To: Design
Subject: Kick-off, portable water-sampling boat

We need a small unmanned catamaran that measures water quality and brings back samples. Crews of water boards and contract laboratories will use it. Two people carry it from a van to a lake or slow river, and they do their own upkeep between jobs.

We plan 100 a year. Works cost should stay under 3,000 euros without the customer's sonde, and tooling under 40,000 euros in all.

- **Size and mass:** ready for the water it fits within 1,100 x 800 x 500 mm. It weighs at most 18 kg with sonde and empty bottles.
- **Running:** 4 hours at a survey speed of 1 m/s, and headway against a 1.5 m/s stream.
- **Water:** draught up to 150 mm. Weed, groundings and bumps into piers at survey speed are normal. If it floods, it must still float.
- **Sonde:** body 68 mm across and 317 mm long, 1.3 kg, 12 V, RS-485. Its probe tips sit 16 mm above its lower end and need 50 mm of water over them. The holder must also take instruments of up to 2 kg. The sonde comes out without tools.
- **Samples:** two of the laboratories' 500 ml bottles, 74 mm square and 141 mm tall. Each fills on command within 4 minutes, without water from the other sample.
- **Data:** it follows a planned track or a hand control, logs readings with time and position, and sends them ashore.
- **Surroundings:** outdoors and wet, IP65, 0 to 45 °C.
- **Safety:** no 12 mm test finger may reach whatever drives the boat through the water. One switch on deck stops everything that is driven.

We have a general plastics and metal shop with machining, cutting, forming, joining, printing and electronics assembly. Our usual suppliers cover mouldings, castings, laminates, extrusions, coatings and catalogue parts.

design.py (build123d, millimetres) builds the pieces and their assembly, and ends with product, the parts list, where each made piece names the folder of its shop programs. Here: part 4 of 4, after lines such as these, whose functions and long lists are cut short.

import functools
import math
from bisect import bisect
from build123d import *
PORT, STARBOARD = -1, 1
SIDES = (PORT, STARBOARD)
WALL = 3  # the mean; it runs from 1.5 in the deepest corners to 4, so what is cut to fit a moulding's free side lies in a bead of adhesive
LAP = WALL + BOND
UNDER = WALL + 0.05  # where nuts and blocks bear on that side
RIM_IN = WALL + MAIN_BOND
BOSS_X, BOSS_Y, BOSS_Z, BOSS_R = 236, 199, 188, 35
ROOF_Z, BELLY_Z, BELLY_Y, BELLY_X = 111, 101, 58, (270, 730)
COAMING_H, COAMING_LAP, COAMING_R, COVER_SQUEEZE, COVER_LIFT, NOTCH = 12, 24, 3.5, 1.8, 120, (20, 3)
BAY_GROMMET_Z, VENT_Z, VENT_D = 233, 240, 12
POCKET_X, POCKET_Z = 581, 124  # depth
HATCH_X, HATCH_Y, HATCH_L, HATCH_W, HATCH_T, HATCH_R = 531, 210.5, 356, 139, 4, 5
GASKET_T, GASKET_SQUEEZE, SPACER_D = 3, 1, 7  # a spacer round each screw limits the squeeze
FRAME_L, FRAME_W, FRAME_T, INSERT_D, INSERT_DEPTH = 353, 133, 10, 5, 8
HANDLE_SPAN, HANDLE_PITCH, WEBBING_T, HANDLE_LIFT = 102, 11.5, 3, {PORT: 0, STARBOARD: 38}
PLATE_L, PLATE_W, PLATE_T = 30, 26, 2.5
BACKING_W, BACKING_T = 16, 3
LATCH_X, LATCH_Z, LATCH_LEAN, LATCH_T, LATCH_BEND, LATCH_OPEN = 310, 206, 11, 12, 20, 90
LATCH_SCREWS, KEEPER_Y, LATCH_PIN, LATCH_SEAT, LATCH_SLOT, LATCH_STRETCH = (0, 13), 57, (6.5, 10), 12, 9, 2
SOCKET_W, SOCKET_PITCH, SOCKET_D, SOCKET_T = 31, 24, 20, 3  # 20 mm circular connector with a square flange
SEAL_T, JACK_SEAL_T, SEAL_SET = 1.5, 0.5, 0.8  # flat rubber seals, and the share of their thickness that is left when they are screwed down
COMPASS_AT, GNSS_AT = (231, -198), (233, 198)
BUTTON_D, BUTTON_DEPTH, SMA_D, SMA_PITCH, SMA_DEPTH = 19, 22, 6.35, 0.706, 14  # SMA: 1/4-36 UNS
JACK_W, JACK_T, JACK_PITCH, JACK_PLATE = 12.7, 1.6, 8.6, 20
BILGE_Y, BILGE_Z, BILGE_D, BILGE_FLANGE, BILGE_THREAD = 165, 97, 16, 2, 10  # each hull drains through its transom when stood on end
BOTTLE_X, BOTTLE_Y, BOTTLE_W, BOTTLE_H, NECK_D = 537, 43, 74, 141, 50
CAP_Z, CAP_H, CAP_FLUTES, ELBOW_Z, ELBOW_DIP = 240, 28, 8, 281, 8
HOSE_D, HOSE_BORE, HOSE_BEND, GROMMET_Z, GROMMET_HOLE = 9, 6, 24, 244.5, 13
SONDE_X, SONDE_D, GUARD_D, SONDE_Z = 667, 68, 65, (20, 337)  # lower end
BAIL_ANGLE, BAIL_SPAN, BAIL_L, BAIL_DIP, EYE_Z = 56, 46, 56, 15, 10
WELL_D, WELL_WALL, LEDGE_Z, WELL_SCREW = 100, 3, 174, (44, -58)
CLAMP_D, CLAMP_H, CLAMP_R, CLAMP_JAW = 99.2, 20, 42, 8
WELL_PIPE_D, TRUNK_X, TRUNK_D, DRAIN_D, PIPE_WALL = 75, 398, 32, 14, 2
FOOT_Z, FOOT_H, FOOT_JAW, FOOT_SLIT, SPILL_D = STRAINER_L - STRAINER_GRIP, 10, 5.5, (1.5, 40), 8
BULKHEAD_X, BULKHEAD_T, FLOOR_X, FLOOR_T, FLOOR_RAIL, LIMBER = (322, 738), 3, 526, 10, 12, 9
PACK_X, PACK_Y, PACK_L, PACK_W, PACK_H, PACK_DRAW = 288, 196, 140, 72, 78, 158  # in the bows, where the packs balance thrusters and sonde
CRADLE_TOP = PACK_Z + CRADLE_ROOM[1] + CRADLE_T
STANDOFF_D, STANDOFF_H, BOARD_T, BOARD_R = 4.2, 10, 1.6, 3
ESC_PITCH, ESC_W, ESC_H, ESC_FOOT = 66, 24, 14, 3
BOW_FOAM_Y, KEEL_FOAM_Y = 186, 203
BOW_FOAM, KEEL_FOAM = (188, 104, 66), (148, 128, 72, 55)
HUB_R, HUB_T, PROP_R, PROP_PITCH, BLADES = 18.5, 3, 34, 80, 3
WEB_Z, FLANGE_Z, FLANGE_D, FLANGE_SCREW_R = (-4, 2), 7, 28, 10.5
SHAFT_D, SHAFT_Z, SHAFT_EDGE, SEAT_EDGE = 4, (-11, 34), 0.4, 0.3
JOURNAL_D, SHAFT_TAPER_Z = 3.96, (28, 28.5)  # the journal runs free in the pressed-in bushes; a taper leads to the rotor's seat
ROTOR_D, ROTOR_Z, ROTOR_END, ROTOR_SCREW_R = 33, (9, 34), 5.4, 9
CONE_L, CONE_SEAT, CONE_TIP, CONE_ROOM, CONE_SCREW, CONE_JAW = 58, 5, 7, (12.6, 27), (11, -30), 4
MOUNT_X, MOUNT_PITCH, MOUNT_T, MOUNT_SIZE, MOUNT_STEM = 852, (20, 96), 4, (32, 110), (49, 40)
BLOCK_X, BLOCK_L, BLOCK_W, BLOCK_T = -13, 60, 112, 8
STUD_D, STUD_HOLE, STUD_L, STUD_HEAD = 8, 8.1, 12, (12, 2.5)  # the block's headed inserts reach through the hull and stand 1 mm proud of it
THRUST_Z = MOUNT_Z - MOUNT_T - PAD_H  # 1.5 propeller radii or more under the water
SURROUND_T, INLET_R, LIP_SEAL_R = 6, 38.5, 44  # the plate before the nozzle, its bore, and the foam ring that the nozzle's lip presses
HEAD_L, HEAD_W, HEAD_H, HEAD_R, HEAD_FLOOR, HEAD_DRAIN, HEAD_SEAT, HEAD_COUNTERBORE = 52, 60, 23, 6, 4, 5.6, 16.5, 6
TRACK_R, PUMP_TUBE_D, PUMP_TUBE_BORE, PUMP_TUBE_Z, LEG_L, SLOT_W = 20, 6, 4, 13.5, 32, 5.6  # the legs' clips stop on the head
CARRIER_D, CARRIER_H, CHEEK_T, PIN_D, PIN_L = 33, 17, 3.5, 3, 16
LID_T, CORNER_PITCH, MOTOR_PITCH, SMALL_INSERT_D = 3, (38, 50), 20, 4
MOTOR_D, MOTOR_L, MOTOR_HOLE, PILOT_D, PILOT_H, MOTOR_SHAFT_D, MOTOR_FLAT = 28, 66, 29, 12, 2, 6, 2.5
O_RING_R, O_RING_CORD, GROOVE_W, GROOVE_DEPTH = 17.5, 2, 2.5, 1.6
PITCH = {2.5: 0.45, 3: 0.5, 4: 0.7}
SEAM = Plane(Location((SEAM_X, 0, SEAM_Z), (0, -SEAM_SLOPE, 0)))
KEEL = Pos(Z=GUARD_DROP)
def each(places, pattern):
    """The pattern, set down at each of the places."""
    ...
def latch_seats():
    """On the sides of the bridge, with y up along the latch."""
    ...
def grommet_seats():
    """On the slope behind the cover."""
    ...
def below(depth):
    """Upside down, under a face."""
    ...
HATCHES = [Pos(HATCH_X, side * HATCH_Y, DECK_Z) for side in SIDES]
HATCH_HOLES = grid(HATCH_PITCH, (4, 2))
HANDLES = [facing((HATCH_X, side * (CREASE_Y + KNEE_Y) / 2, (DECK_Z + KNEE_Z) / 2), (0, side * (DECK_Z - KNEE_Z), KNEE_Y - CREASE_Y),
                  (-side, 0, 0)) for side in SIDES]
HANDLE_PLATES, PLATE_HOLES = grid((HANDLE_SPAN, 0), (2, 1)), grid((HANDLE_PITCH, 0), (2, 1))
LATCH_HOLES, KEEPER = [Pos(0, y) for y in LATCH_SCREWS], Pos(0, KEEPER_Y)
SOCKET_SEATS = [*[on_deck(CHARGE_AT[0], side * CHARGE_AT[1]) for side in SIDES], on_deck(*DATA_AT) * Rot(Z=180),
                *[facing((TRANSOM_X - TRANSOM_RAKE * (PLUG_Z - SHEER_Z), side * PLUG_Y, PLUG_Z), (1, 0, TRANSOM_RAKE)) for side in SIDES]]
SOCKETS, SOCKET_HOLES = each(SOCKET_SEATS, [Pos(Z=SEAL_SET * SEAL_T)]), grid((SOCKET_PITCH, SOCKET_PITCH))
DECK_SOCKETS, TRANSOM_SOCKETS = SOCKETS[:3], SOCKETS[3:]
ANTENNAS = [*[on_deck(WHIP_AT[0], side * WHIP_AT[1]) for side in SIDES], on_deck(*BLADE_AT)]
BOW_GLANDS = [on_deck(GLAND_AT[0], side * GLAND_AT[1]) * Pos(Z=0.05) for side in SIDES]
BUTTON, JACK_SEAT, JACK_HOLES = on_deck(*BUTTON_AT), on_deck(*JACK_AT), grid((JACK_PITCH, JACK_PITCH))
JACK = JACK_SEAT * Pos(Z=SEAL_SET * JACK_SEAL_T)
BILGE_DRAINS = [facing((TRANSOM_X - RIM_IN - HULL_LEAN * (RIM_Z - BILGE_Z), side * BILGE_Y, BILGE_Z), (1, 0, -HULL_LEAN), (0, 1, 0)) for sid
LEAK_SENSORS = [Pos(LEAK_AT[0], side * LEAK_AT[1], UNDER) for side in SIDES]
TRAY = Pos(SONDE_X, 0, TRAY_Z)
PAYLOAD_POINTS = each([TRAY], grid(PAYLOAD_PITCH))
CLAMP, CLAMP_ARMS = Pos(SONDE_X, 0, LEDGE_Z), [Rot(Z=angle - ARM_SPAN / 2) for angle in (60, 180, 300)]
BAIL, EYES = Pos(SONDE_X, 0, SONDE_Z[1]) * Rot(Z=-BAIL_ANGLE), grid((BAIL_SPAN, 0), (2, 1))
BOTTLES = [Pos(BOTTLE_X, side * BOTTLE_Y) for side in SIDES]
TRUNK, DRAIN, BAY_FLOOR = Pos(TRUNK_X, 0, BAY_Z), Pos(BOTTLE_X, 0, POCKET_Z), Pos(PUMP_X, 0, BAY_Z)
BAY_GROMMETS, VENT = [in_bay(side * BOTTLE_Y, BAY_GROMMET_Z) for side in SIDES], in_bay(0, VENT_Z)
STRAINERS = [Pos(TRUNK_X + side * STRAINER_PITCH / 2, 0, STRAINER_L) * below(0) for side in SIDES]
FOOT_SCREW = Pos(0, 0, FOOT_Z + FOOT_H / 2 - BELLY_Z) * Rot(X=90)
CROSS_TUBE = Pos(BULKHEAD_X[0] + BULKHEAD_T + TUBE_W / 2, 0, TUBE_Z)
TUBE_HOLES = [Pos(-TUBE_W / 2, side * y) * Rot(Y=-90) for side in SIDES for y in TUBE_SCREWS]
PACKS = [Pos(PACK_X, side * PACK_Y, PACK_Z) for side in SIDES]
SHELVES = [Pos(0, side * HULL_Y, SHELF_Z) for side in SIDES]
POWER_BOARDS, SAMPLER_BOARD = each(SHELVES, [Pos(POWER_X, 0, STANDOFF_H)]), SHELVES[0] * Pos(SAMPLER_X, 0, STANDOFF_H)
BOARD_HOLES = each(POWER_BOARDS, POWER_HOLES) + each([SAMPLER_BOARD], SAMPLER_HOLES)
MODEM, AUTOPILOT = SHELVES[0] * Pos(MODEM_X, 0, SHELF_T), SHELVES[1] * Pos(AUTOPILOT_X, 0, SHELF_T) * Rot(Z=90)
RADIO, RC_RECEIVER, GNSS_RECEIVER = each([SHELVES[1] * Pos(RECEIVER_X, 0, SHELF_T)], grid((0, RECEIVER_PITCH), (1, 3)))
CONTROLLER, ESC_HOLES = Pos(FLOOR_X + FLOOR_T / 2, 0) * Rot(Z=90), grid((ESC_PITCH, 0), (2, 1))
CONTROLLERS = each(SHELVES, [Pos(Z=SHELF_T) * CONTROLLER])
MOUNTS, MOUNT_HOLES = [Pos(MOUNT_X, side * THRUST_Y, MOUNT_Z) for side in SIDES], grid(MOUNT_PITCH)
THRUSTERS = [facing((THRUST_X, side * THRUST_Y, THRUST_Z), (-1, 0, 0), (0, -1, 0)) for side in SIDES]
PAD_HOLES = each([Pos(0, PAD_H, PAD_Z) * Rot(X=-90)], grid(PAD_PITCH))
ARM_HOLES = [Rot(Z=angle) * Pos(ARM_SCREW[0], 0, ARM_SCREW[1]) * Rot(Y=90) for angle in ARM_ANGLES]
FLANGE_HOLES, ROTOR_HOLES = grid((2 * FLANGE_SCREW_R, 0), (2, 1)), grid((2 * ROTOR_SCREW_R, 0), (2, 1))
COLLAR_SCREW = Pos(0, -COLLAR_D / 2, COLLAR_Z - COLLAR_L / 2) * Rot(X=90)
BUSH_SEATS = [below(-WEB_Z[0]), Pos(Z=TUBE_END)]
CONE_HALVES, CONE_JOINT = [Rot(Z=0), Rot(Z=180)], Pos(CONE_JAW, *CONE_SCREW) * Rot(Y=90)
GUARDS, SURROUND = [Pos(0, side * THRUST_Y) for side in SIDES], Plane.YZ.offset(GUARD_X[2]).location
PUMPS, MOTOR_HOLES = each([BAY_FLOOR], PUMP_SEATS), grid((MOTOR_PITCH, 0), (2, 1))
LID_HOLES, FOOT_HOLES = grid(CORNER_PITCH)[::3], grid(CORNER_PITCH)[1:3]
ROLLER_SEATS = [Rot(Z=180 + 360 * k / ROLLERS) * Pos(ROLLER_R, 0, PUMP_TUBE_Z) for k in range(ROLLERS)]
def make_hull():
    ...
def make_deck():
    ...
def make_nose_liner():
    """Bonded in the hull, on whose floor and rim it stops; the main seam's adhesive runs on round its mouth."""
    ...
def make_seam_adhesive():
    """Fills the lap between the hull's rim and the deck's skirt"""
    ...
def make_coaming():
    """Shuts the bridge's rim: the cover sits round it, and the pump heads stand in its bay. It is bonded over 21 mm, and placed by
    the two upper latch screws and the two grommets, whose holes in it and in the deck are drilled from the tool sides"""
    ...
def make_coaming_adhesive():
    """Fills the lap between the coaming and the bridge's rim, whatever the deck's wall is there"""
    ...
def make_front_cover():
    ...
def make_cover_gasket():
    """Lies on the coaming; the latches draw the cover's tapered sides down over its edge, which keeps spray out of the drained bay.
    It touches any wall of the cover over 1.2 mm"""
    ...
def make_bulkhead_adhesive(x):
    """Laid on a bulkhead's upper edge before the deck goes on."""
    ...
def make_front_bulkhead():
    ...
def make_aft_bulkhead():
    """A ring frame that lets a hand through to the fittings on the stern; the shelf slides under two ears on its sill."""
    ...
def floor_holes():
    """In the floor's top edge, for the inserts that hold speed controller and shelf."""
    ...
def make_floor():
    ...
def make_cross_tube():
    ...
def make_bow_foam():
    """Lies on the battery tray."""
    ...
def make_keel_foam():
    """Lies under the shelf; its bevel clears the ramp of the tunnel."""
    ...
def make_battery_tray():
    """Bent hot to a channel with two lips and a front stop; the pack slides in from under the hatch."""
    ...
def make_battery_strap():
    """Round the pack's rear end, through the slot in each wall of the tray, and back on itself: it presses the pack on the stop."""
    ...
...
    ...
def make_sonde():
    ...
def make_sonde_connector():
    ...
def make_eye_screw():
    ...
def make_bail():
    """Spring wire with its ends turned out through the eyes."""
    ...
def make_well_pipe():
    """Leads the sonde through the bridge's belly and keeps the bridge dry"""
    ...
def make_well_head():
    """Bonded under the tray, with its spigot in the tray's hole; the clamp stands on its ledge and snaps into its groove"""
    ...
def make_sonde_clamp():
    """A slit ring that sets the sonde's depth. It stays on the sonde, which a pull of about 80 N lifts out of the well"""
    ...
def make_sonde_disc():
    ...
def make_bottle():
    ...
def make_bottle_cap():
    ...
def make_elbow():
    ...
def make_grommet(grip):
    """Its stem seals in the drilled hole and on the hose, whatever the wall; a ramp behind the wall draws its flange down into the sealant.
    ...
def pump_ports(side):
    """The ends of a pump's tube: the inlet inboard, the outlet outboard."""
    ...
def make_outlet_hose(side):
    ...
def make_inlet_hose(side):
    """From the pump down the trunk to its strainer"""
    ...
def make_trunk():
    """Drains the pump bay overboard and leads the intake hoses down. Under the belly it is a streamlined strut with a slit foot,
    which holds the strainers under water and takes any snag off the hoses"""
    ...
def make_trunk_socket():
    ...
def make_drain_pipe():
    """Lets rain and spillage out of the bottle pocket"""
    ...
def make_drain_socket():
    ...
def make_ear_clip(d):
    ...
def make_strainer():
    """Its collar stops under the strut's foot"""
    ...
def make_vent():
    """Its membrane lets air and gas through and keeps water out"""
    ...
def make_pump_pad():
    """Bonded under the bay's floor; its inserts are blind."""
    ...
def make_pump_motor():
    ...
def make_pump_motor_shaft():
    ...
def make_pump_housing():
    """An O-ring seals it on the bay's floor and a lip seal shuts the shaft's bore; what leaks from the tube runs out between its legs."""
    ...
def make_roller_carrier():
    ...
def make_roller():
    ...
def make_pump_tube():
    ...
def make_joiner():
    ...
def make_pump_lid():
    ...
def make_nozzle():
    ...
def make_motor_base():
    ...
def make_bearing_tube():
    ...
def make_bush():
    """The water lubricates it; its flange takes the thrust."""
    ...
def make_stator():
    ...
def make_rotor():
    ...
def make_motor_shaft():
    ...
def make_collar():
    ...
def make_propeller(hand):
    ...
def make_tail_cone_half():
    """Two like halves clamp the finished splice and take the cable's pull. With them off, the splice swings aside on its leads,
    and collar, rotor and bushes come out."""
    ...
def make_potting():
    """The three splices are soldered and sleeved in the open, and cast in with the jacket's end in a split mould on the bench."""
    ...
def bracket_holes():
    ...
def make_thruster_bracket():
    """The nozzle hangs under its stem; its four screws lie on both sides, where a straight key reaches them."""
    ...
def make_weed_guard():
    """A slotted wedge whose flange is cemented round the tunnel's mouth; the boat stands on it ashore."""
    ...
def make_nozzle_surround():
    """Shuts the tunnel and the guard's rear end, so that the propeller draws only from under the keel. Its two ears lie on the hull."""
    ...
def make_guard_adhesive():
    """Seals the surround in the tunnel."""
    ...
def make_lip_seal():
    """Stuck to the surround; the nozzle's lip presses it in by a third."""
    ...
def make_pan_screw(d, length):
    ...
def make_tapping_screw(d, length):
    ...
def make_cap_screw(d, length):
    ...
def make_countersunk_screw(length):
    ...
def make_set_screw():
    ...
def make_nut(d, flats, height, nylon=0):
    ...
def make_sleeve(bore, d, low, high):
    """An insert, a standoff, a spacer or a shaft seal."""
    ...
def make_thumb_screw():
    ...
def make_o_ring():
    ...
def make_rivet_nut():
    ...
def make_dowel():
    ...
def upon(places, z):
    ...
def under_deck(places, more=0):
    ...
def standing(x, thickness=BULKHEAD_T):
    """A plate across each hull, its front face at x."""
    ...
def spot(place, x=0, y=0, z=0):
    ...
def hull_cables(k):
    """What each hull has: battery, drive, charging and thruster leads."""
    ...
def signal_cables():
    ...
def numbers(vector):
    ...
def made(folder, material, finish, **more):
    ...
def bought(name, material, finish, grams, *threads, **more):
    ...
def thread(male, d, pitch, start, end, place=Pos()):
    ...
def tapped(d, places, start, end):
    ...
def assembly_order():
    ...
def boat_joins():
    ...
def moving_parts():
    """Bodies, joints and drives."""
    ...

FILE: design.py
def boat_pieces():
    orange, steel, alloy, black, nylon = "#f47b0a plastic", "stainless steel 316", "aluminium 6061-T6", "#17171a plastic", "PA6"
    rubber, epdm, sheet = "black rubber", "rubber EPDM", "aluminium 5052-H32"
    pieces = {
        "Hull moulding": made("hull", "ASA", orange),
        "Deck moulding": made("deck", "ASA", orange),
        "Front cover": made("front_cover", "ASA", orange),
        "Coaming": made("coaming", "ASA", orange),
        "Nose liner": made("nose_liner", "PA12", "#f47b0a paint"),
        "Cover gasket": made("cover_gasket", "foam", rubber),
        "Hatch gasket": made("hatch_gasket", "foam", rubber),
        "Front bulkhead": made("front_bulkhead", "ASA", "white plastic"),
        "Aft bulkhead": made("aft_bulkhead", "ASA", "white plastic"),
        "Floor": made("floor", "ASA", "white plastic"),
        "Hatch frame": made("hatch_frame", "ASA", "white plastic"),
        "Cross tube": made("cross_tube", "aluminium 6063-T6", "aluminium"),
        "Bow foam": made("bow_foam", "foam", "#9fc3e0 plastic"),
        "Keel foam": made("keel_foam", "foam", "#9fc3e0 plastic"),
        "Battery tray": made("battery_tray", "ASA", "white plastic"),
        "Electronics shelf": made("electronics_shelf", sheet, "aluminium"),
        "Power board": made("power_board", "FR4", "green plastic"),
        "Sampler board": made("sampler_board", "FR4", "green plastic"),
        "Backing block": made("backing_block", "ASA", "white plastic"),
        "Hatch": made("hatch", "phenolic laminate", black),
        "Handle plate": made("handle_plate", "phenolic laminate", "#303033 plastic"),
        "Backing plate": made("backing_plate", sheet, "aluminium"),
        "Nut plate": made("nut_plate", sheet, "aluminium"),
        "Jack plate": made("jack_plate", sheet, "aluminium"),
        "Well pipe": made("well_pipe", "PA12", black),
        "Well head": made("well_head", "PA12", black),
        "Sonde clamp": made("sonde_clamp", "PA12", black),
        "Sonde disc": made("sonde_disc", epdm, rubber),
        "Trunk": made("trunk", "PA12", black),
        "Trunk socket": made("trunk_socket", "PA12", black),
        "Drain pipe": made("drain_pipe", "PA12", black),
        "Drain socket": made("drain_socket", "PA12", black),
        "Pump pad": made("pump_pad", "ASA", "white plastic"),
        "Pump housing": made("pump_housing", "acetal (POM)", "white plastic"),
        "Roller carrier": made("roller_carrier", "PA12", "grey plastic"),
        "Roller": made("roller", "acetal (POM)", "white plastic"),
        "Pump lid": made("pump_lid", "acrylic", "clear"),
        "Nozzle": made("nozzle", "PA12", black),
        "Motor base": made("motor_base", "PA12", black),
        "Tail cone half": made("tail_cone", "PA12", black),
        PROPELLERS[0]: made("port_propeller", "PA12", black),
        PROPELLERS[1]: made("starboard_propeller", "PA12", black),
        "Weed guard": made("weed_guard", "ASA", black),
        "Nozzle surround": made("nozzle_surround", "ASA", black),
        "Lip seal": made("lip_seal", "foam", rubber),
        "Bearing tube": made("bearing_tube", steel, "stainless steel"),
        "Motor shaft": made("motor_shaft", steel, "stainless steel"),
        "Shaft collar": made("shaft_collar", steel, "stainless steel"),
        "Thruster bracket": made("thruster_bracket", sheet, "black anodised aluminium"),

        "Seam adhesive": bought(ADHESIVE, "rubber", rubber, 110),
        "Coaming adhesive": bought(ADHESIVE, "rubber", rubber, 35),
        "Front bulkhead adhesive": bought(ADHESIVE, "rubber", rubber, 5),
        "Aft bulkhead adhesive": bought(ADHESIVE, "rubber", rubber, 5),
        "Guard adhesive": bought(ADHESIVE, "rubber", rubber, 2),
        "Potting": bought("polyurethane potting resin", "rubber", rubber, 4),
        "Block insert": bought("headed closed-end insert M4, 8 x 12, for bonding", steel, "stainless steel", 5.5, thread(False, 4, PITCH[4], 0, STUD_L)),
        "Leak sensor": bought("potted water leak sensor 5 V, switching output", "ABS", black, 4),
        "Bilge socket": bought("flanged drain socket M10x1", "ASA", black, 2, thread(False, BILGE_THREAD, 1, BILGE_FLANGE, -WALL - 3)),
        "Bilge plug": bought("wing drain plug M10x1", nylon, black, 2, thread(True, BILGE_THREAD, 1, 0, -9)),
        "Bilge washer": bought("sealing washer 10 x 17 x 1.5", epdm, rubber, 0.3),
        "Socket gasket": bought("flange gasket 1.5 mm for a 20 mm socket", epdm, rubber, 1),
        "Jack gasket": bought("flange gasket 0.5 mm for an SMA jack", epdm, rubber, 0.1),
        "Battery": bought("lithium-ion battery 21.6 V 13.5 Ah with protection board and thermistor, XT60 lead", "ABS", "blue plastic", 1500),
        "Battery strap": bought("hook-and-loop strap 20 x 300", "fabric", "black fabric", 8, flexible=True),
        "Speed controller": bought("potted brushless speed controller 35 V 30 A, sensorless, reversing", alloy, "black paint", 60),
        "Autopilot": bought("autopilot controller module 5 V 2 W, two supply inputs, logging to a memory card, cased", "ABS", black, 60),
        "Modem": bought("4G data modem 12 V 2 W, cased", "ABS", black, 55),
        "Data radio": bought("telemetry radio 5 V 1 W, cased", "ABS", black, 25),
        "RC receiver": bought("2.4 GHz remote-control receiver 5 V 0.3 W, cased", "ABS", black, 15),
        "GNSS receiver": bought("GNSS receiver 5 V 0.5 W, cased", "ABS", black, 25),
        "Compass": bought("compass and attitude sensor 5 V, IP67", alloy, "#2a2722 paint", 55),
        "GNSS antenna": bought("active GNSS antenna, IP67", "ASA", black, 95),
        "Whip antenna": bought("whip antenna 180 mm, SMA", "TPE", black, 14, thread(False, SMA_D, SMA_PITCH, 2.5, 8)),
        "Blade antenna": bought("blade antenna 160 mm, SMA", "ABS", black, 18, thread(False, SMA_D, SMA_PITCH, 2.5, 8)),
        "Antenna socket": bought("SMA bulkhead jack, sealed", "brass C360", "gold", 4, thread(True, SMA_D, SMA_PITCH, -UNDER, 8)),
        "Antenna nut": bought("SMA nut 1/4-36", "brass C360", "gold", 0.5, thread(False, SMA_D, SMA_PITCH, 0, 2)),
        "Flange jack": bought("SMA flange jack, sealed", steel, "stainless steel", 4),
        "Deck socket": bought("circular flange socket 20 mm, two pins, IP68, 10 A", "zinc", "chrome", 32),
        "Sonde socket": bought("circular flange socket 20 mm, six keyed female poles, IP68, 5 A", "zinc", "chrome", 32),
        "Transom socket": bought("circular flange socket 20 mm, three poles, IP68, 30 A", "zinc", "chrome", 32),
        "Thruster plug": bought(PLUG, nylon, black, 38),
        "Plug latch": bought(PLUG, steel, "stainless steel", 3),
        "Socket cap": bought("sealing cap for a 20 mm socket", epdm, rubber, 3),
        "Dust cap": bought("tethered dust cap for a 20 mm socket", "silicone", "#e0352b rubber", 3),
        "Power button": bought("latching push-button switch 19 mm, two poles, 36 V 2 A, IP67", steel, "stainless steel", 20,
                               thread(True, BUTTON_D, 1, 0, -13)),
        "Button nut": bought("panel nut M19x1", steel, "stainless steel", 3, thread(False, BUTTON_D, 1, 0, 3)),
        "Bow gland": bought("cable gland M8, IP68", nylon, black, 2, thread(True, 8, 1.25, 0, -9)),
        "Hatch spacer": bought("spacer 4.3 x 7 x 2", steel, "stainless steel", 0.4),
        "Rivet nut": bought("closed-end rivet nut M4", steel, "stainless steel", 1.6, thread(False, 4, PITCH[4], 0.5, -9.5)),
        "Latch base": bought("rubber T-handle draw latch", nylon, black, 3),
        "Latch strap": bought("rubber T-handle draw latch", epdm, rubber, 17),
        "Keeper": bought("keeper for a draw latch", nylon, black, 1),
        "Sonde connector": bought(SONDE, steel, "stainless steel", 20),
        "Sonde": bought(SONDE, "acetal (POM)", black, 1280, *[thread(False, 5, 0.8, 0, -8, TRAY.inverse() * BAIL * eye) for eye in EYES]),
        "Eye screw": bought("eye screw M5", steel, "stainless steel", 4, thread(True, 5, 0.8, 0, -6)),
        "Bail": bought("spring wire clip bail 3 mm", "stainless spring steel 301", "stainless steel", 9, flexible=True),
        "Bottle": bought("square wide-mouth bottle 500 ml", "HDPE", "#e6e2e8 plastic", 50, thread(True, NECK_D, 3, BOTTLE_H - 20, BOTTLE_H)),
        "Bottle cap": bought("vented filling cap 50 mm", "PP", "#2b3fc4 plastic", 14, thread(False, NECK_D, 3, 5, POCKET_Z + BOTTLE_H - CAP_Z)),
        "Elbow": bought("push-in elbow with a 6 mm barb", "PP", "white plastic", 2),
        "Grommet": bought("sealing sleeve grommet 9 x 13, grip 6 to 9", epdm, rubber, 3),
        "Bay grommet": bought("sealing sleeve grommet 9 x 13, grip 1.5 to 4", epdm, rubber, 2),
        "Strainer": bought("suction strainer with a 6 mm barb", steel, "stainless steel", 30),
        "Hose clip": bought("ear clip 9 mm", steel, "stainless steel", 1),
        "Tube clip": bought("ear clip 6 mm", steel, "stainless steel", 0.6),
        "Vent": bought("membrane vent plug M12x1.5, IP68", nylon, black, 3, thread(True, VENT_D, 1.5, 0, -10)),
        "Shaft seal": bought("shaft lip seal 6 x 12 x 2", "rubber NBR", rubber, 0.3),
        "Pump lid screw": bought("knurled thumb screw DIN 464 M3x8", steel, "stainless steel", 3.5, thread(True, 3, PITCH[3], 0, -8)),
        "Hose joiner": bought("barbed reducer 4 to 6 mm", "PP", "white plastic", 0.4),
        "Pump tube": bought("silicone pump tube 4 x 6", "silicone", "#e8dcc0 rubber", 2, tube=PUMP_TUBE_D),
        "Pump motor": bought(PUMP_MOTOR, "mild steel S235", "zinc steel", 150, *tapped(3, MOTOR_HOLES, 0, -6)),
        "Pump motor shaft": bought(PUMP_MOTOR, "stainless steel 420", "stainless steel", 7),
        "Stator": bought(THRUSTER_MOTOR, "electrical steel M270-35A", "dark green paint", 46),
        "Rotor": bought(THRUSTER_MOTOR, "stainless steel 430", "stainless steel", 45, *tapped(3, ROTOR_HOLES, ROTOR_Z[1], ROTOR_Z[1] - ROTOR_END)),
        "Bush": bought("flanged plain bush 4 x 5.5 x 6, filled PPS for running under water", "PPS-GF40", "dark grey plastic", 0.2),
    }
    for name in ("Port", "Starboard"):
        pieces |= {f"{name} handle": bought("carrying handle, rubber grip on webbing", epdm, "#26262a rubber", 45),  # its webbing is polyester
                   f"{name} bow fender": bought("D fender profile 24 x 13, cut to length", epdm, "#2c2e31 rubber", 130),
                   f"{name} stern fender": bought("D fender profile 24 x 13, cut to length", epdm, "#2c2e31 rubber", 85),
                   f"{name} rub strip": bought("rub strip profile 20 x 6, cut to length", epdm, "#2c2e31 rubber", 55),
                   f"{name} inlet hose": bought("hose 6 x 9", epdm, rubber, 11), f"{name} outlet hose": bought("hose 6 x 9", epdm, rubber, 7)}
    # Screws that go through the deck or a pump's floor are bedded in sealant; those of the thrusters that go into metal are set with thread lock.
    # Button, antenna sockets, glands and vent come with their own sealing rings, which their nuts draw down
    standard = {"ISO7045 M4x14": ("Hatch screw", "Well screw"), "ISO7045 M4x20": ("Handle screw",), "ISO7045 M3x20": ("Latch screw", "Keeper screw"),
                "ISO7045 M3x25": ("Coaming screw",), "ISO7045 M3x12": ("Socket screw",), "ISO7045 M3x10": ("Controller screw",),
                "ISO7045 M3x8": ("Board screw", "Propeller screw"), "ISO4762 M4x14": ("Thruster screw", "Short payload screw"),
                "ISO4762 M3x16": ("Tail cone screw", "Strut screw"), "ISO4762 M4x20": ("Clamp screw", "Long payload screw"),
                "ISO4762 M3x25": ("Pump foot screw",), "ISO10642 M3x8": ("Nozzle screw", "Pump motor screw"),
                "TAPPING 4.2x13": ("Bulkhead screw",), "TAPPING 2.9x13": ("Arm screw", "Cone joint screw"),
                "ISO7045 M2.5x8": ("Jack screw",), "ISO4026 M3x3": ("Collar set screw",), "ISO2338 3x16": ("Roller pin",),
                "ISO10511 M4": ("Handle nut", "Clamp nut", "Payload lock nut"), "ISO10511 M3": ("Latch nut", "Keeper nut", "Strut nut"),
                "ISO4032 M4": ("Payload screw nut",), "ISO4035 M8": ("Bow gland nut",), "ISO4035 M12x1.5": ("Vent nut",),
                "STANDOFF M3x10": ("Standoff",)}
    inserts = {"INSERT M4x6": ("Hatch insert", "Well insert"), "INSERT M3x6": ("Floor insert", "Pump lid insert", "Pump pad insert"),
               "INSERT M3x4": ("Nozzle insert",)}
    pieces |= {name: {"bought": size} for size, names in inserts.items() for name in names}
    pieces |= {"Pump O-ring": {"bought": "ORING 33x2", "material": epdm, "finish": rubber}}
    return pieces | {name: {"bought": size, "material": steel, "finish": "stainless steel"} for size, names in standard.items() for name in names}


PROPELLERS, HANDLE_NAMES = ("Port propeller", "Starboard propeller"), ("Port handle", "Starboard handle")
PLUG, SONDE = "circular cable plug 20 mm with a push-button latch, IP68, 30 A", "multi-parameter water-quality sonde 12 V, RS-485"
ADHESIVE = "polyurethane marine structural adhesive, one bead"
DECK_SOCKET_NAMES = ("Deck socket-1", "Deck socket-2", "Sonde socket-1")  # the charger's plug can't enter the sonde's socket
PUMP_MOTOR = "planetary gear motor 28 mm, 24 V 10 W, 27:1, 220 rpm, with suppression capacitors"
THRUSTER_MOTOR = "frameless outer-rotor brushless motor 2616, 22 V 170 W, sensorless, potted to run flooded"

if __name__ == "__main__":
    m4_insert, m3_screw, m3_nut = make_sleeve(4, INSERT_D, -6, 0), make_pan_screw(3, 8), make_nut(3, 5.5, 2.4, 1.6)
    m4_screw, m4_long, m4_short, m4_nut = make_pan_screw(4, 14), make_cap_screw(4, 20), make_cap_screw(4, 14), make_nut(4, 7, 3.2)
    latch_screw, receiver, m4_lock_nut = make_pan_screw(3, 20), make_module(36, 30), make_nut(4, 7, 3.2, 1.8)
    m3_insert, m3_long, m3_sunk = make_sleeve(3, SMALL_INSERT_D, -6, 0), make_pan_screw(3, 10), make_countersunk_screw(8)

    floors, ports = standing(FLOOR_X, FLOOR_T), [port for side in SIDES for port in pump_ports(side)]
    m3_cap, small_tapping, trunk = make_cap_screw(3, 16), make_tapping_screw(2.9, 13), Pos(TRUNK_X, 0, BELLY_Z)
    latches, plates = latch_seats(), each(HANDLES, HANDLE_PLATES)
    keepers, cross_screw = each(latches, [KEEPER]), CLAMP * Pos(CLAMP_R, 0, CLAMP_H / 2) * Rot(X=90)
    assembly = Compound(children=[
        Location() * make_hull(),  # Hull moulding-1
        Location() * make_deck(),  # Deck moulding-1
        Location() * make_seam_adhesive(),  # Seam adhesive-1
        Location() * make_nose_liner(),  # Nose liner-1
        SEAM.location * make_coaming(),  # Coaming-1
        SEAM.location * make_coaming_adhesive(),  # Coaming adhesive-1
        SEAM.location * make_front_cover(),  # Front cover-1
        SEAM.offset(COAMING_H).location * make_cover_gasket(),  # Cover gasket-1
        *[place * piece for piece in [make_front_bulkhead()] for place in standing(BULKHEAD_X[0])],  # Front bulkhead
        *[place * piece for piece in [make_aft_bulkhead()] for place in standing(BULKHEAD_X[1])],  # Aft bulkhead
        *[place * piece for piece in [make_bulkhead_adhesive(BULKHEAD_X[0])] for place in standing(BULKHEAD_X[0])],  # Front bulkhead adhesive
        *[place * piece for piece in [make_bulkhead_adhesive(BULKHEAD_X[1])] for place in standing(BULKHEAD_X[1])],  # Aft bulkhead adhesive
        *[place * piece for piece in [make_floor()] for place in floors],  # Floor
        *[place * m3_insert for place in each(floors, floor_holes())],  # Floor insert
        CROSS_TUBE * make_cross_tube(),  # Cross tube-1
        *[place * make_tapping_screw(4.2, 13) for place in upon(each([CROSS_TUBE], TUBE_HOLES), BULKHEAD_T)],  # Bulkhead screw
        *[Pos(BULKHEAD_X[0] - 4 - BOW_FOAM[0], side * BOW_FOAM_Y, CRADLE_TOP + BOW_FOAM[2] / 2) * make_bow_foam() for side in SIDES],  # Bow foam
        *[Pos(FLOOR_X + FLOOR_T + 1 + KEEL_FOAM[0], side * KEEL_FOAM_Y, UNDER + KEEL_FOAM[2] / 2) * Rot(Z=180) * make_keel_foam()
          for side in SIDES],  # Keel foam
        *[place * piece for piece in [make_battery_tray()] for place in PACKS],  # Battery tray
        *[place * make_battery() for place in PACKS],  # Battery
        *[place * make_battery_strap() for place in upon(PACKS, PACK_H / 2)],  # Battery strap
        *[place * make_shelf() for place in SHELVES],  # Electronics shelf
        *[place * make_sleeve(3, STANDOFF_D, 0, STANDOFF_H) for place in upon(BOARD_HOLES, -STANDOFF_H)],  # Standoff
        *[place * make_power_board() for place in POWER_BOARDS],  # Power board
        SAMPLER_BOARD * make_sampler_board(),  # Sampler board-1
        *[place * m3_screw for place in upon(BOARD_HOLES, BOARD_T)],  # Board screw
        MODEM * make_module(44, 70),  # Modem-1
        AUTOPILOT * make_module(76, 46),  # Autopilot-1
        RADIO * receiver,  # Data radio-1
        RC_RECEIVER * receiver,  # RC receiver-1
        GNSS_RECEIVER * receiver,  # GNSS receiver-1
        *[place * make_speed_controller() for place in CONTROLLERS],  # Speed controller
        *[place * m3_long for place in upon(each(CONTROLLERS, ESC_HOLES), ESC_FOOT)],  # Controller screw
        *[place * make_backing_block() for place in upon(MOUNTS, STUD_L - BLOCK_T)],  # Backing block
        *[place * make_block_insert() for place in each(MOUNTS, MOUNT_HOLES)],  # Block insert
        *[place * make_leak_sensor() for place in LEAK_SENSORS],  # Leak sensor
        *[place * make_bilge_socket() for place in BILGE_DRAINS],  # Bilge socket
        *[place * make_sleeve(BILGE_THREAD + 0.2, BILGE_D + 1, 0, SEAL_T) for place in upon(BILGE_DRAINS, BILGE_FLANGE)],  # Bilge washer
        *[place * make_bilge_plug() for place in upon(BILGE_DRAINS, BILGE_FLANGE + SEAL_SET * SEAL_T)],  # Bilge plug

        *[place * make_hatch_frame() for place in upon(HATCHES, -LAP)],  # Hatch frame
        *[place * m4_insert for place in upon(each(HATCHES, HATCH_HOLES), -LAP)],  # Hatch insert
        *[place * make_hatch_gasket() for place in HATCHES],  # Hatch gasket
        *[place * make_sleeve(4.3, SPACER_D, 0, GASKET_T - GASKET_SQUEEZE) for place in each(HATCHES, HATCH_HOLES)],  # Hatch spacer
        *[place * make_hatch() for place in upon(HATCHES, GASKET_T - GASKET_SQUEEZE)],  # Hatch
        *[place * m4_screw for place in upon(each(HATCHES, HATCH_HOLES), GASKET_T - GASKET_SQUEEZE + HATCH_T)],  # Hatch screw
        HANDLES[0] * make_handle(HANDLE_LIFT[PORT]),  # Port handle-1
        HANDLES[1] * make_handle(HANDLE_LIFT[STARBOARD]),  # Starboard handle-1
        *[place * make_handle_plate() for place in upon(plates, WEBBING_T)],  # Handle plate
        *[place * make_backing_plate() for place in under_deck(plates)],  # Backing plate
        *[place * piece for piece in [make_pan_screw(4, 20)] for place in upon(each(plates, PLATE_HOLES), WEBBING_T + PLATE_T)],  # Handle screw
        *[place * m4_lock_nut for place in under_deck(each(plates, PLATE_HOLES), BACKING_T)],  # Handle nut
        *[place * make_latch_base() for place in latches],  # Latch base
        *[place * make_latch_strap() for place in latches],  # Latch strap
        *[place * latch_screw for place in upon(each(latches, LATCH_HOLES[:1]), LATCH_SEAT)],  # Latch screw
        *[place * make_pan_screw(3, 25) for place in upon(each(latches, LATCH_HOLES[1:]), LATCH_SEAT)],  # Coaming screw
        *[place * m3_nut for hole, more in zip(LATCH_HOLES, (0, RIM_IN + 0.1)) for place in under_deck(each(latches, [hole]), more)],  # Latch nut
        *[place * make_keeper() for place in keepers],  # Keeper
        *[place * latch_screw for place in upon(keepers, LATCH_SEAT)],  # Keeper screw
        *[place * m3_nut for place in under_deck(keepers, 0.1)],  # Keeper nut
        Location() * make_bow_fender(PORT),  # Port bow fender-1
        Location() * make_bow_fender(STARBOARD),  # Starboard bow fender-1
        Location() * make_stern_fender(PORT),  # Port stern fender-1
        Location() * make_stern_fender(STARBOARD),  # Starboard stern fender-1
        Location() * make_rub_strip(PORT),  # Port rub strip-1
        Location() * make_rub_strip(STARBOARD),  # Starboard rub strip-1

        *[place * make_socket(2) for place in DECK_SOCKETS[:2]],  # Deck socket
        DECK_SOCKETS[2] * make_socket(6, pins=False),  # Sonde socket-1
        *[place * make_socket(3) for place in TRANSOM_SOCKETS],  # Transom socket
        *[place * make_flange_gasket(SOCKET_W, 3.5, SEAL_T, SOCKET_D, SOCKET_HOLES, 3.1) for place in SOCKET_SEATS],  # Socket gasket
        *[place * make_nut_plate() for place in under_deck(SOCKET_SEATS)],  # Nut plate
        *[place * piece for piece in [make_pan_screw(3, 12)] for place in upon(each(SOCKETS, SOCKET_HOLES), SOCKET_T)],  # Socket screw
        *[place * make_socket_cap() for place in DECK_SOCKETS],  # Socket cap
        *[place * make_dust_cap() for place in TRANSOM_SOCKETS],  # Dust cap
        *[place * make_thruster_plug() for place in TRANSOM_SOCKETS],  # Thruster plug
        *[place * make_plug_latch() for place in TRANSOM_SOCKETS],  # Plug latch
        BUTTON * make_power_button(),  # Power button-1
        BUTTON * below(UNDER) * make_nut(BUTTON_D, 22, 3),  # Button nut-1
        *[place * make_sma_socket() for place in ANTENNAS],  # Antenna socket
        *[place * make_nut(SMA_D, 8, 2) for place in ANTENNAS],  # Antenna nut
        *[place * make_whip_antenna() for place in ANTENNAS[:2]],  # Whip antenna
        ANTENNAS[2] * make_blade_antenna(),  # Blade antenna-1
        JACK * make_flange_jack(),  # Flange jack-1
        *[place * make_pan_screw(2.5, 8) for place in upon(each([JACK], JACK_HOLES), JACK_T)],  # Jack screw
        JACK_SEAT * make_flange_gasket(JACK_W, 1, JACK_SEAL_T, 4, JACK_HOLES, 2.6),  # Jack gasket-1
        JACK_SEAT * below(UNDER) * make_jack_plate(),  # Jack plate-1
        Pos(*COMPASS_AT, BOSS_Z) * make_compass(),  # Compass-1
        Pos(*GNSS_AT, BOSS_Z) * make_gnss_antenna(),  # GNSS antenna-1
        *[place * make_bow_gland() for place in BOW_GLANDS],  # Bow gland
        *[place * make_nut(8, 13, 4) for place in under_deck(BOW_GLANDS, 0.03)],  # Bow gland nut

        Pos(SONDE_X, 0, BELLY_Z) * make_well_pipe(),  # Well pipe-1
        TRAY * make_well_head(),  # Well head-1
        TRAY * Pos(*WELL_SCREW, -UNDER) * m4_insert,  # Well insert-1
        TRAY * Pos(*WELL_SCREW) * m4_screw,  # Well screw-1
        CLAMP * make_sonde_clamp(),  # Sonde clamp-1
        cross_screw * Pos(Z=CLAMP_JAW) * m4_long,  # Clamp screw-1
        cross_screw * Rot(Z=30) * below(CLAMP_JAW - 2) * m4_lock_nut,  # Clamp nut-1
        TRAY * make_sonde(),  # Sonde-1
        Pos(SONDE_X - 10, -9, SONDE_Z[1]) * make_sonde_connector(),  # Sonde connector-1
        TRAY * make_sonde_disc(),  # Sonde disc-1
        *[place * make_eye_screw() for place in each([BAIL], EYES)],  # Eye screw
        BAIL * Pos(Z=EYE_Z) * Rot(X=-BAIL_DIP) * make_bail(),  # Bail-1
        *[place * make_rivet_nut() for place in PAYLOAD_POINTS],  # Rivet nut
        *[place * m4_nut for place in upon(PAYLOAD_POINTS[::3], 0.5)],  # Payload screw nut
        *[place * m4_lock_nut for place in upon(PAYLOAD_POINTS[::3], 5)],  # Payload lock nut
        PAYLOAD_POINTS[0] * Pos(Z=16) * m4_long,  # Long payload screw-1
        PAYLOAD_POINTS[3] * Pos(Z=10) * m4_short,  # Short payload screw-1

        *[place * piece for piece in [make_bottle()] for place in upon(BOTTLES, POCKET_Z)],  # Bottle
        *[place * piece for piece in [make_bottle_cap()] for place in upon(BOTTLES, CAP_Z)],  # Bottle cap
        *[place * make_elbow() for place in upon(BOTTLES, CAP_Z + CAP_H)],  # Elbow
        *[place * make_grommet(RIM_IN + WALL) for place in grommet_seats()],  # Grommet
        *[place * make_grommet(WALL) for place in BAY_GROMMETS],  # Bay grommet
        Location() * make_outlet_hose(PORT),  # Port outlet hose-1
        Location() * make_outlet_hose(STARBOARD),  # Starboard outlet hose-1
        Location() * make_inlet_hose(PORT),  # Port inlet hose-1
        Location() * make_inlet_hose(STARBOARD),  # Starboard inlet hose-1
        *[place * make_strainer() for place in STRAINERS],  # Strainer
        *[place * make_ear_clip(HOSE_D) for place in [*upon(ports, 4), *each(STRAINERS, [Pos(Z=-7)])]],  # Hose clip
        Pos(BOTTLE_X, 0, BELLY_Z) * make_drain_pipe(),  # Drain pipe-1
        DRAIN * make_drain_socket(),  # Drain socket-1
        trunk * make_trunk(),  # Trunk-1
        trunk * FOOT_SCREW * Pos(Z=FOOT_JAW) * m3_cap,  # Strut screw-1
        trunk * FOOT_SCREW * Rot(Z=30) * below(FOOT_JAW) * m3_nut,  # Strut nut-1
        TRUNK * make_trunk_socket(),  # Trunk socket-1
        VENT * make_vent(),  # Vent-1
        VENT * below(LAP) * make_nut(VENT_D, 18, 6),  # Vent nut-1

        BAY_FLOOR * Pos(Z=-LAP) * make_pump_pad(),  # Pump pad-1
        *[place * m3_insert for place in upon(each(PUMPS, FOOT_HOLES), -LAP)],  # Pump pad insert
        *[place * make_pump_motor() for place in PUMPS],  # Pump motor
        *[place * make_pump_motor_shaft() for place in PUMPS],  # Pump motor shaft
        *[place * piece for piece in [make_pump_housing()] for place in PUMPS],  # Pump housing
        *[place * make_o_ring() for place in upon(PUMPS, GROOVE_DEPTH / 2)],  # Pump O-ring
        *[place * make_sleeve(MOTOR_SHAFT_D - 0.2, PILOT_D + 0.2, PILOT_H, HEAD_FLOOR) for place in PUMPS],  # Shaft seal
        *[place * m3_sunk for place in upon(each(PUMPS, MOTOR_HOLES), HEAD_FLOOR)],  # Pump motor screw
        *[place * make_cap_screw(3, 25) for place in upon(each(PUMPS, FOOT_HOLES), HEAD_SEAT)],  # Pump foot screw
        *[place * m3_insert for place in upon(each(PUMPS, LID_HOLES), HEAD_H)],  # Pump lid insert
        *[place * make_roller_carrier() for place in upon(PUMPS, PUMP_TUBE_Z)],  # Roller carrier
        *[place * make_roller() for place in each(PUMPS, ROLLER_SEATS)],  # Roller
        *[place * make_dowel() for place in upon(each(PUMPS, ROLLER_SEATS), -PIN_L / 2)],  # Roller pin
        *[place * make_pump_tube() for place in PUMPS],  # Pump tube
        *[place * make_joiner() for place in ports],  # Hose joiner
        *[place * make_ear_clip(PUMP_TUBE_D) for place in each(ports, [Pos(Z=-5.5) * Rot(Z=180)])],  # Tube clip
        *[place * make_pump_lid() for place in upon(PUMPS, HEAD_H)],  # Pump lid
        *[place * make_thumb_screw() for place in upon(each(PUMPS, LID_HOLES), HEAD_H + LID_T)],  # Pump lid screw

        *[place * piece for piece in [make_nozzle()] for place in THRUSTERS],  # Nozzle
        *[place * make_sleeve(3, 4, -4, 0) for place in each(THRUSTERS, PAD_HOLES)],  # Nozzle insert
        *[place * piece for piece in [make_motor_base()] for place in THRUSTERS],  # Motor base
        *[place * small_tapping for place in each(THRUSTERS, ARM_HOLES)],  # Arm screw
        *[place * make_bearing_tube() for place in THRUSTERS],  # Bearing tube
        *[place * make_bush() for place in each(THRUSTERS, BUSH_SEATS)],  # Bush
        *[place * make_stator() for place in THRUSTERS],  # Stator
        *[place * make_rotor() for place in THRUSTERS],  # Rotor
        *[place * make_motor_shaft() for place in THRUSTERS],  # Motor shaft
        *[place * make_collar() for place in THRUSTERS],  # Shaft collar
        *[place * make_set_screw() for place in upon(each(THRUSTERS, [COLLAR_SCREW]), (JOURNAL_D - SHAFT_D) / 2)],  # Collar set screw
        THRUSTERS[0] * make_propeller(PORT),  # Port propeller-1
        THRUSTERS[1] * make_propeller(STARBOARD),  # Starboard propeller-1
        *[place * m3_screw for place in upon(each(THRUSTERS, ROTOR_HOLES), ROTOR_Z[1] + HUB_T)],  # Propeller screw
        *[place * piece for piece in [make_tail_cone_half()] for place in each(THRUSTERS, CONE_HALVES)],  # Tail cone half
        *[place * small_tapping for place in each(each(THRUSTERS, CONE_HALVES), [CONE_JOINT])],  # Cone joint screw
        *[place * piece for piece in [make_potting()] for place in THRUSTERS],  # Potting
        *[place * m3_cap for place in each(each(THRUSTERS, FLANGE_HOLES), [below(CONE_SEAT - WEB_Z[0])])],  # Tail cone screw
        *[place * make_thruster_bracket() for place in MOUNTS],  # Thruster bracket
        *[place * m3_sunk for place in each(MOUNTS, bracket_holes())],  # Nozzle screw
        *[place * m4_short for place in each(each(MOUNTS, MOUNT_HOLES), [below(MOUNT_T)])],  # Thruster screw
        *[place * piece for piece in [make_weed_guard()] for place in GUARDS],  # Weed guard
        *[place * make_nozzle_surround() for place in each(GUARDS, [SURROUND])],  # Nozzle surround
        *[place * piece for piece in [make_guard_adhesive()] for place in GUARDS],  # Guard adhesive
        *[place * make_lip_seal() for place in each(GUARDS, [SURROUND * Pos(0, THRUST_Z, SURROUND_T)])],  # Lip seal
    ])
    assembly.move(KEEL)

    product = {
        "name": "Water-sampling unmanned catamaran boat",
        "yearly": 100,
        "pieces": boat_pieces(),
        **moving_parts(),
        "joins": boat_joins(),
        "stops": [{"joint": "cover", "at": 0, "between": ["Front cover-1", "Deck moulding-1"]}],
        "bends": [[f"Latch strap-{n}", f"Keeper-{n}"] for n in (1, 2)],  # the rubber stretches over the keeper's lip
        "tools": [{"on": "Sonde clamp-1", "at": numbers(spot(KEEL * CLAMP, 0, CLAMP_R - 5, CLAMP_H)), "payload_kg": 2}],
        "balances": True,
        # Rails and what hangs on them:
        #   21.6 V, 20 A fuse, one in each hull: battery > power board > main relay > speed controller (17 A peak) > transom socket > plug > thruster.
        #   21.6 V, 3 A: deck socket > charging fuse on the power board > battery.
        #   21.6 V, 3 A, behind the port relay: sampler board > two H-bridges > pump motors (1.2 A peak each).
        #   12 V, 0.5 A, from the sampler board: modem, and a fused sonde socket (with RS-485). The sonde's own lead is stowed and its socket capped.
        #   5 V, 2 A, from each power board, with its pack's voltage: autopilot > compass, GNSS receiver, data radio, RC receiver,
        #   throttle lines, and a leak sensor in each bilge.
        #   Data: sonde > sampler board > serial link > autopilot, which logs readings and pump state with time and position > data radio and modem.
        #   The deck button's two poles precharge both drive rails and then close the main relays: pressed off, it cuts thrusters and pumps.
        "cables": hull_cables(0) + hull_cables(1) + signal_cables(),
        "order": assembly_order(),
        "show": [{"move": {"port propeller": -1440, "starboard propeller": 1440}, "seconds": 1.5, "steady": True},
                 {"move": {"port latch": LATCH_OPEN, "starboard latch": LATCH_OPEN}, "seconds": 0.5},
                 {"move": {"cover": COVER_LIFT}, "seconds": 0.7},
                 {"move": {"port pump": 720, "starboard pump": -720}, "seconds": 1.5, "steady": True},
                 {"move": {"cover": 0}, "seconds": 0.7},
                 {"move": {"port latch": 0, "starboard latch": 0}, "seconds": 0.5},
                 {"move": {"port propeller": -360, "starboard propeller": 2520}, "seconds": 1, "steady": True}],
        "spec": {"grams": 15000,
                 "volts": 21.6, "watts": 120, "run_hours": 4, "ip": 65, "use": "outdoor, wet", "celsius": [0, 45],
                 "flows": [{"of": "water", "bar": 0.5, "bore": 3, "in": numbers(spot(KEEL * strainer, z=2)),
                            "out": numbers(spot(KEEL * bottle, z=CAP_Z + CAP_H - 6))} for strainer, bottle in zip(STRAINERS, BOTTLES)]},
    }
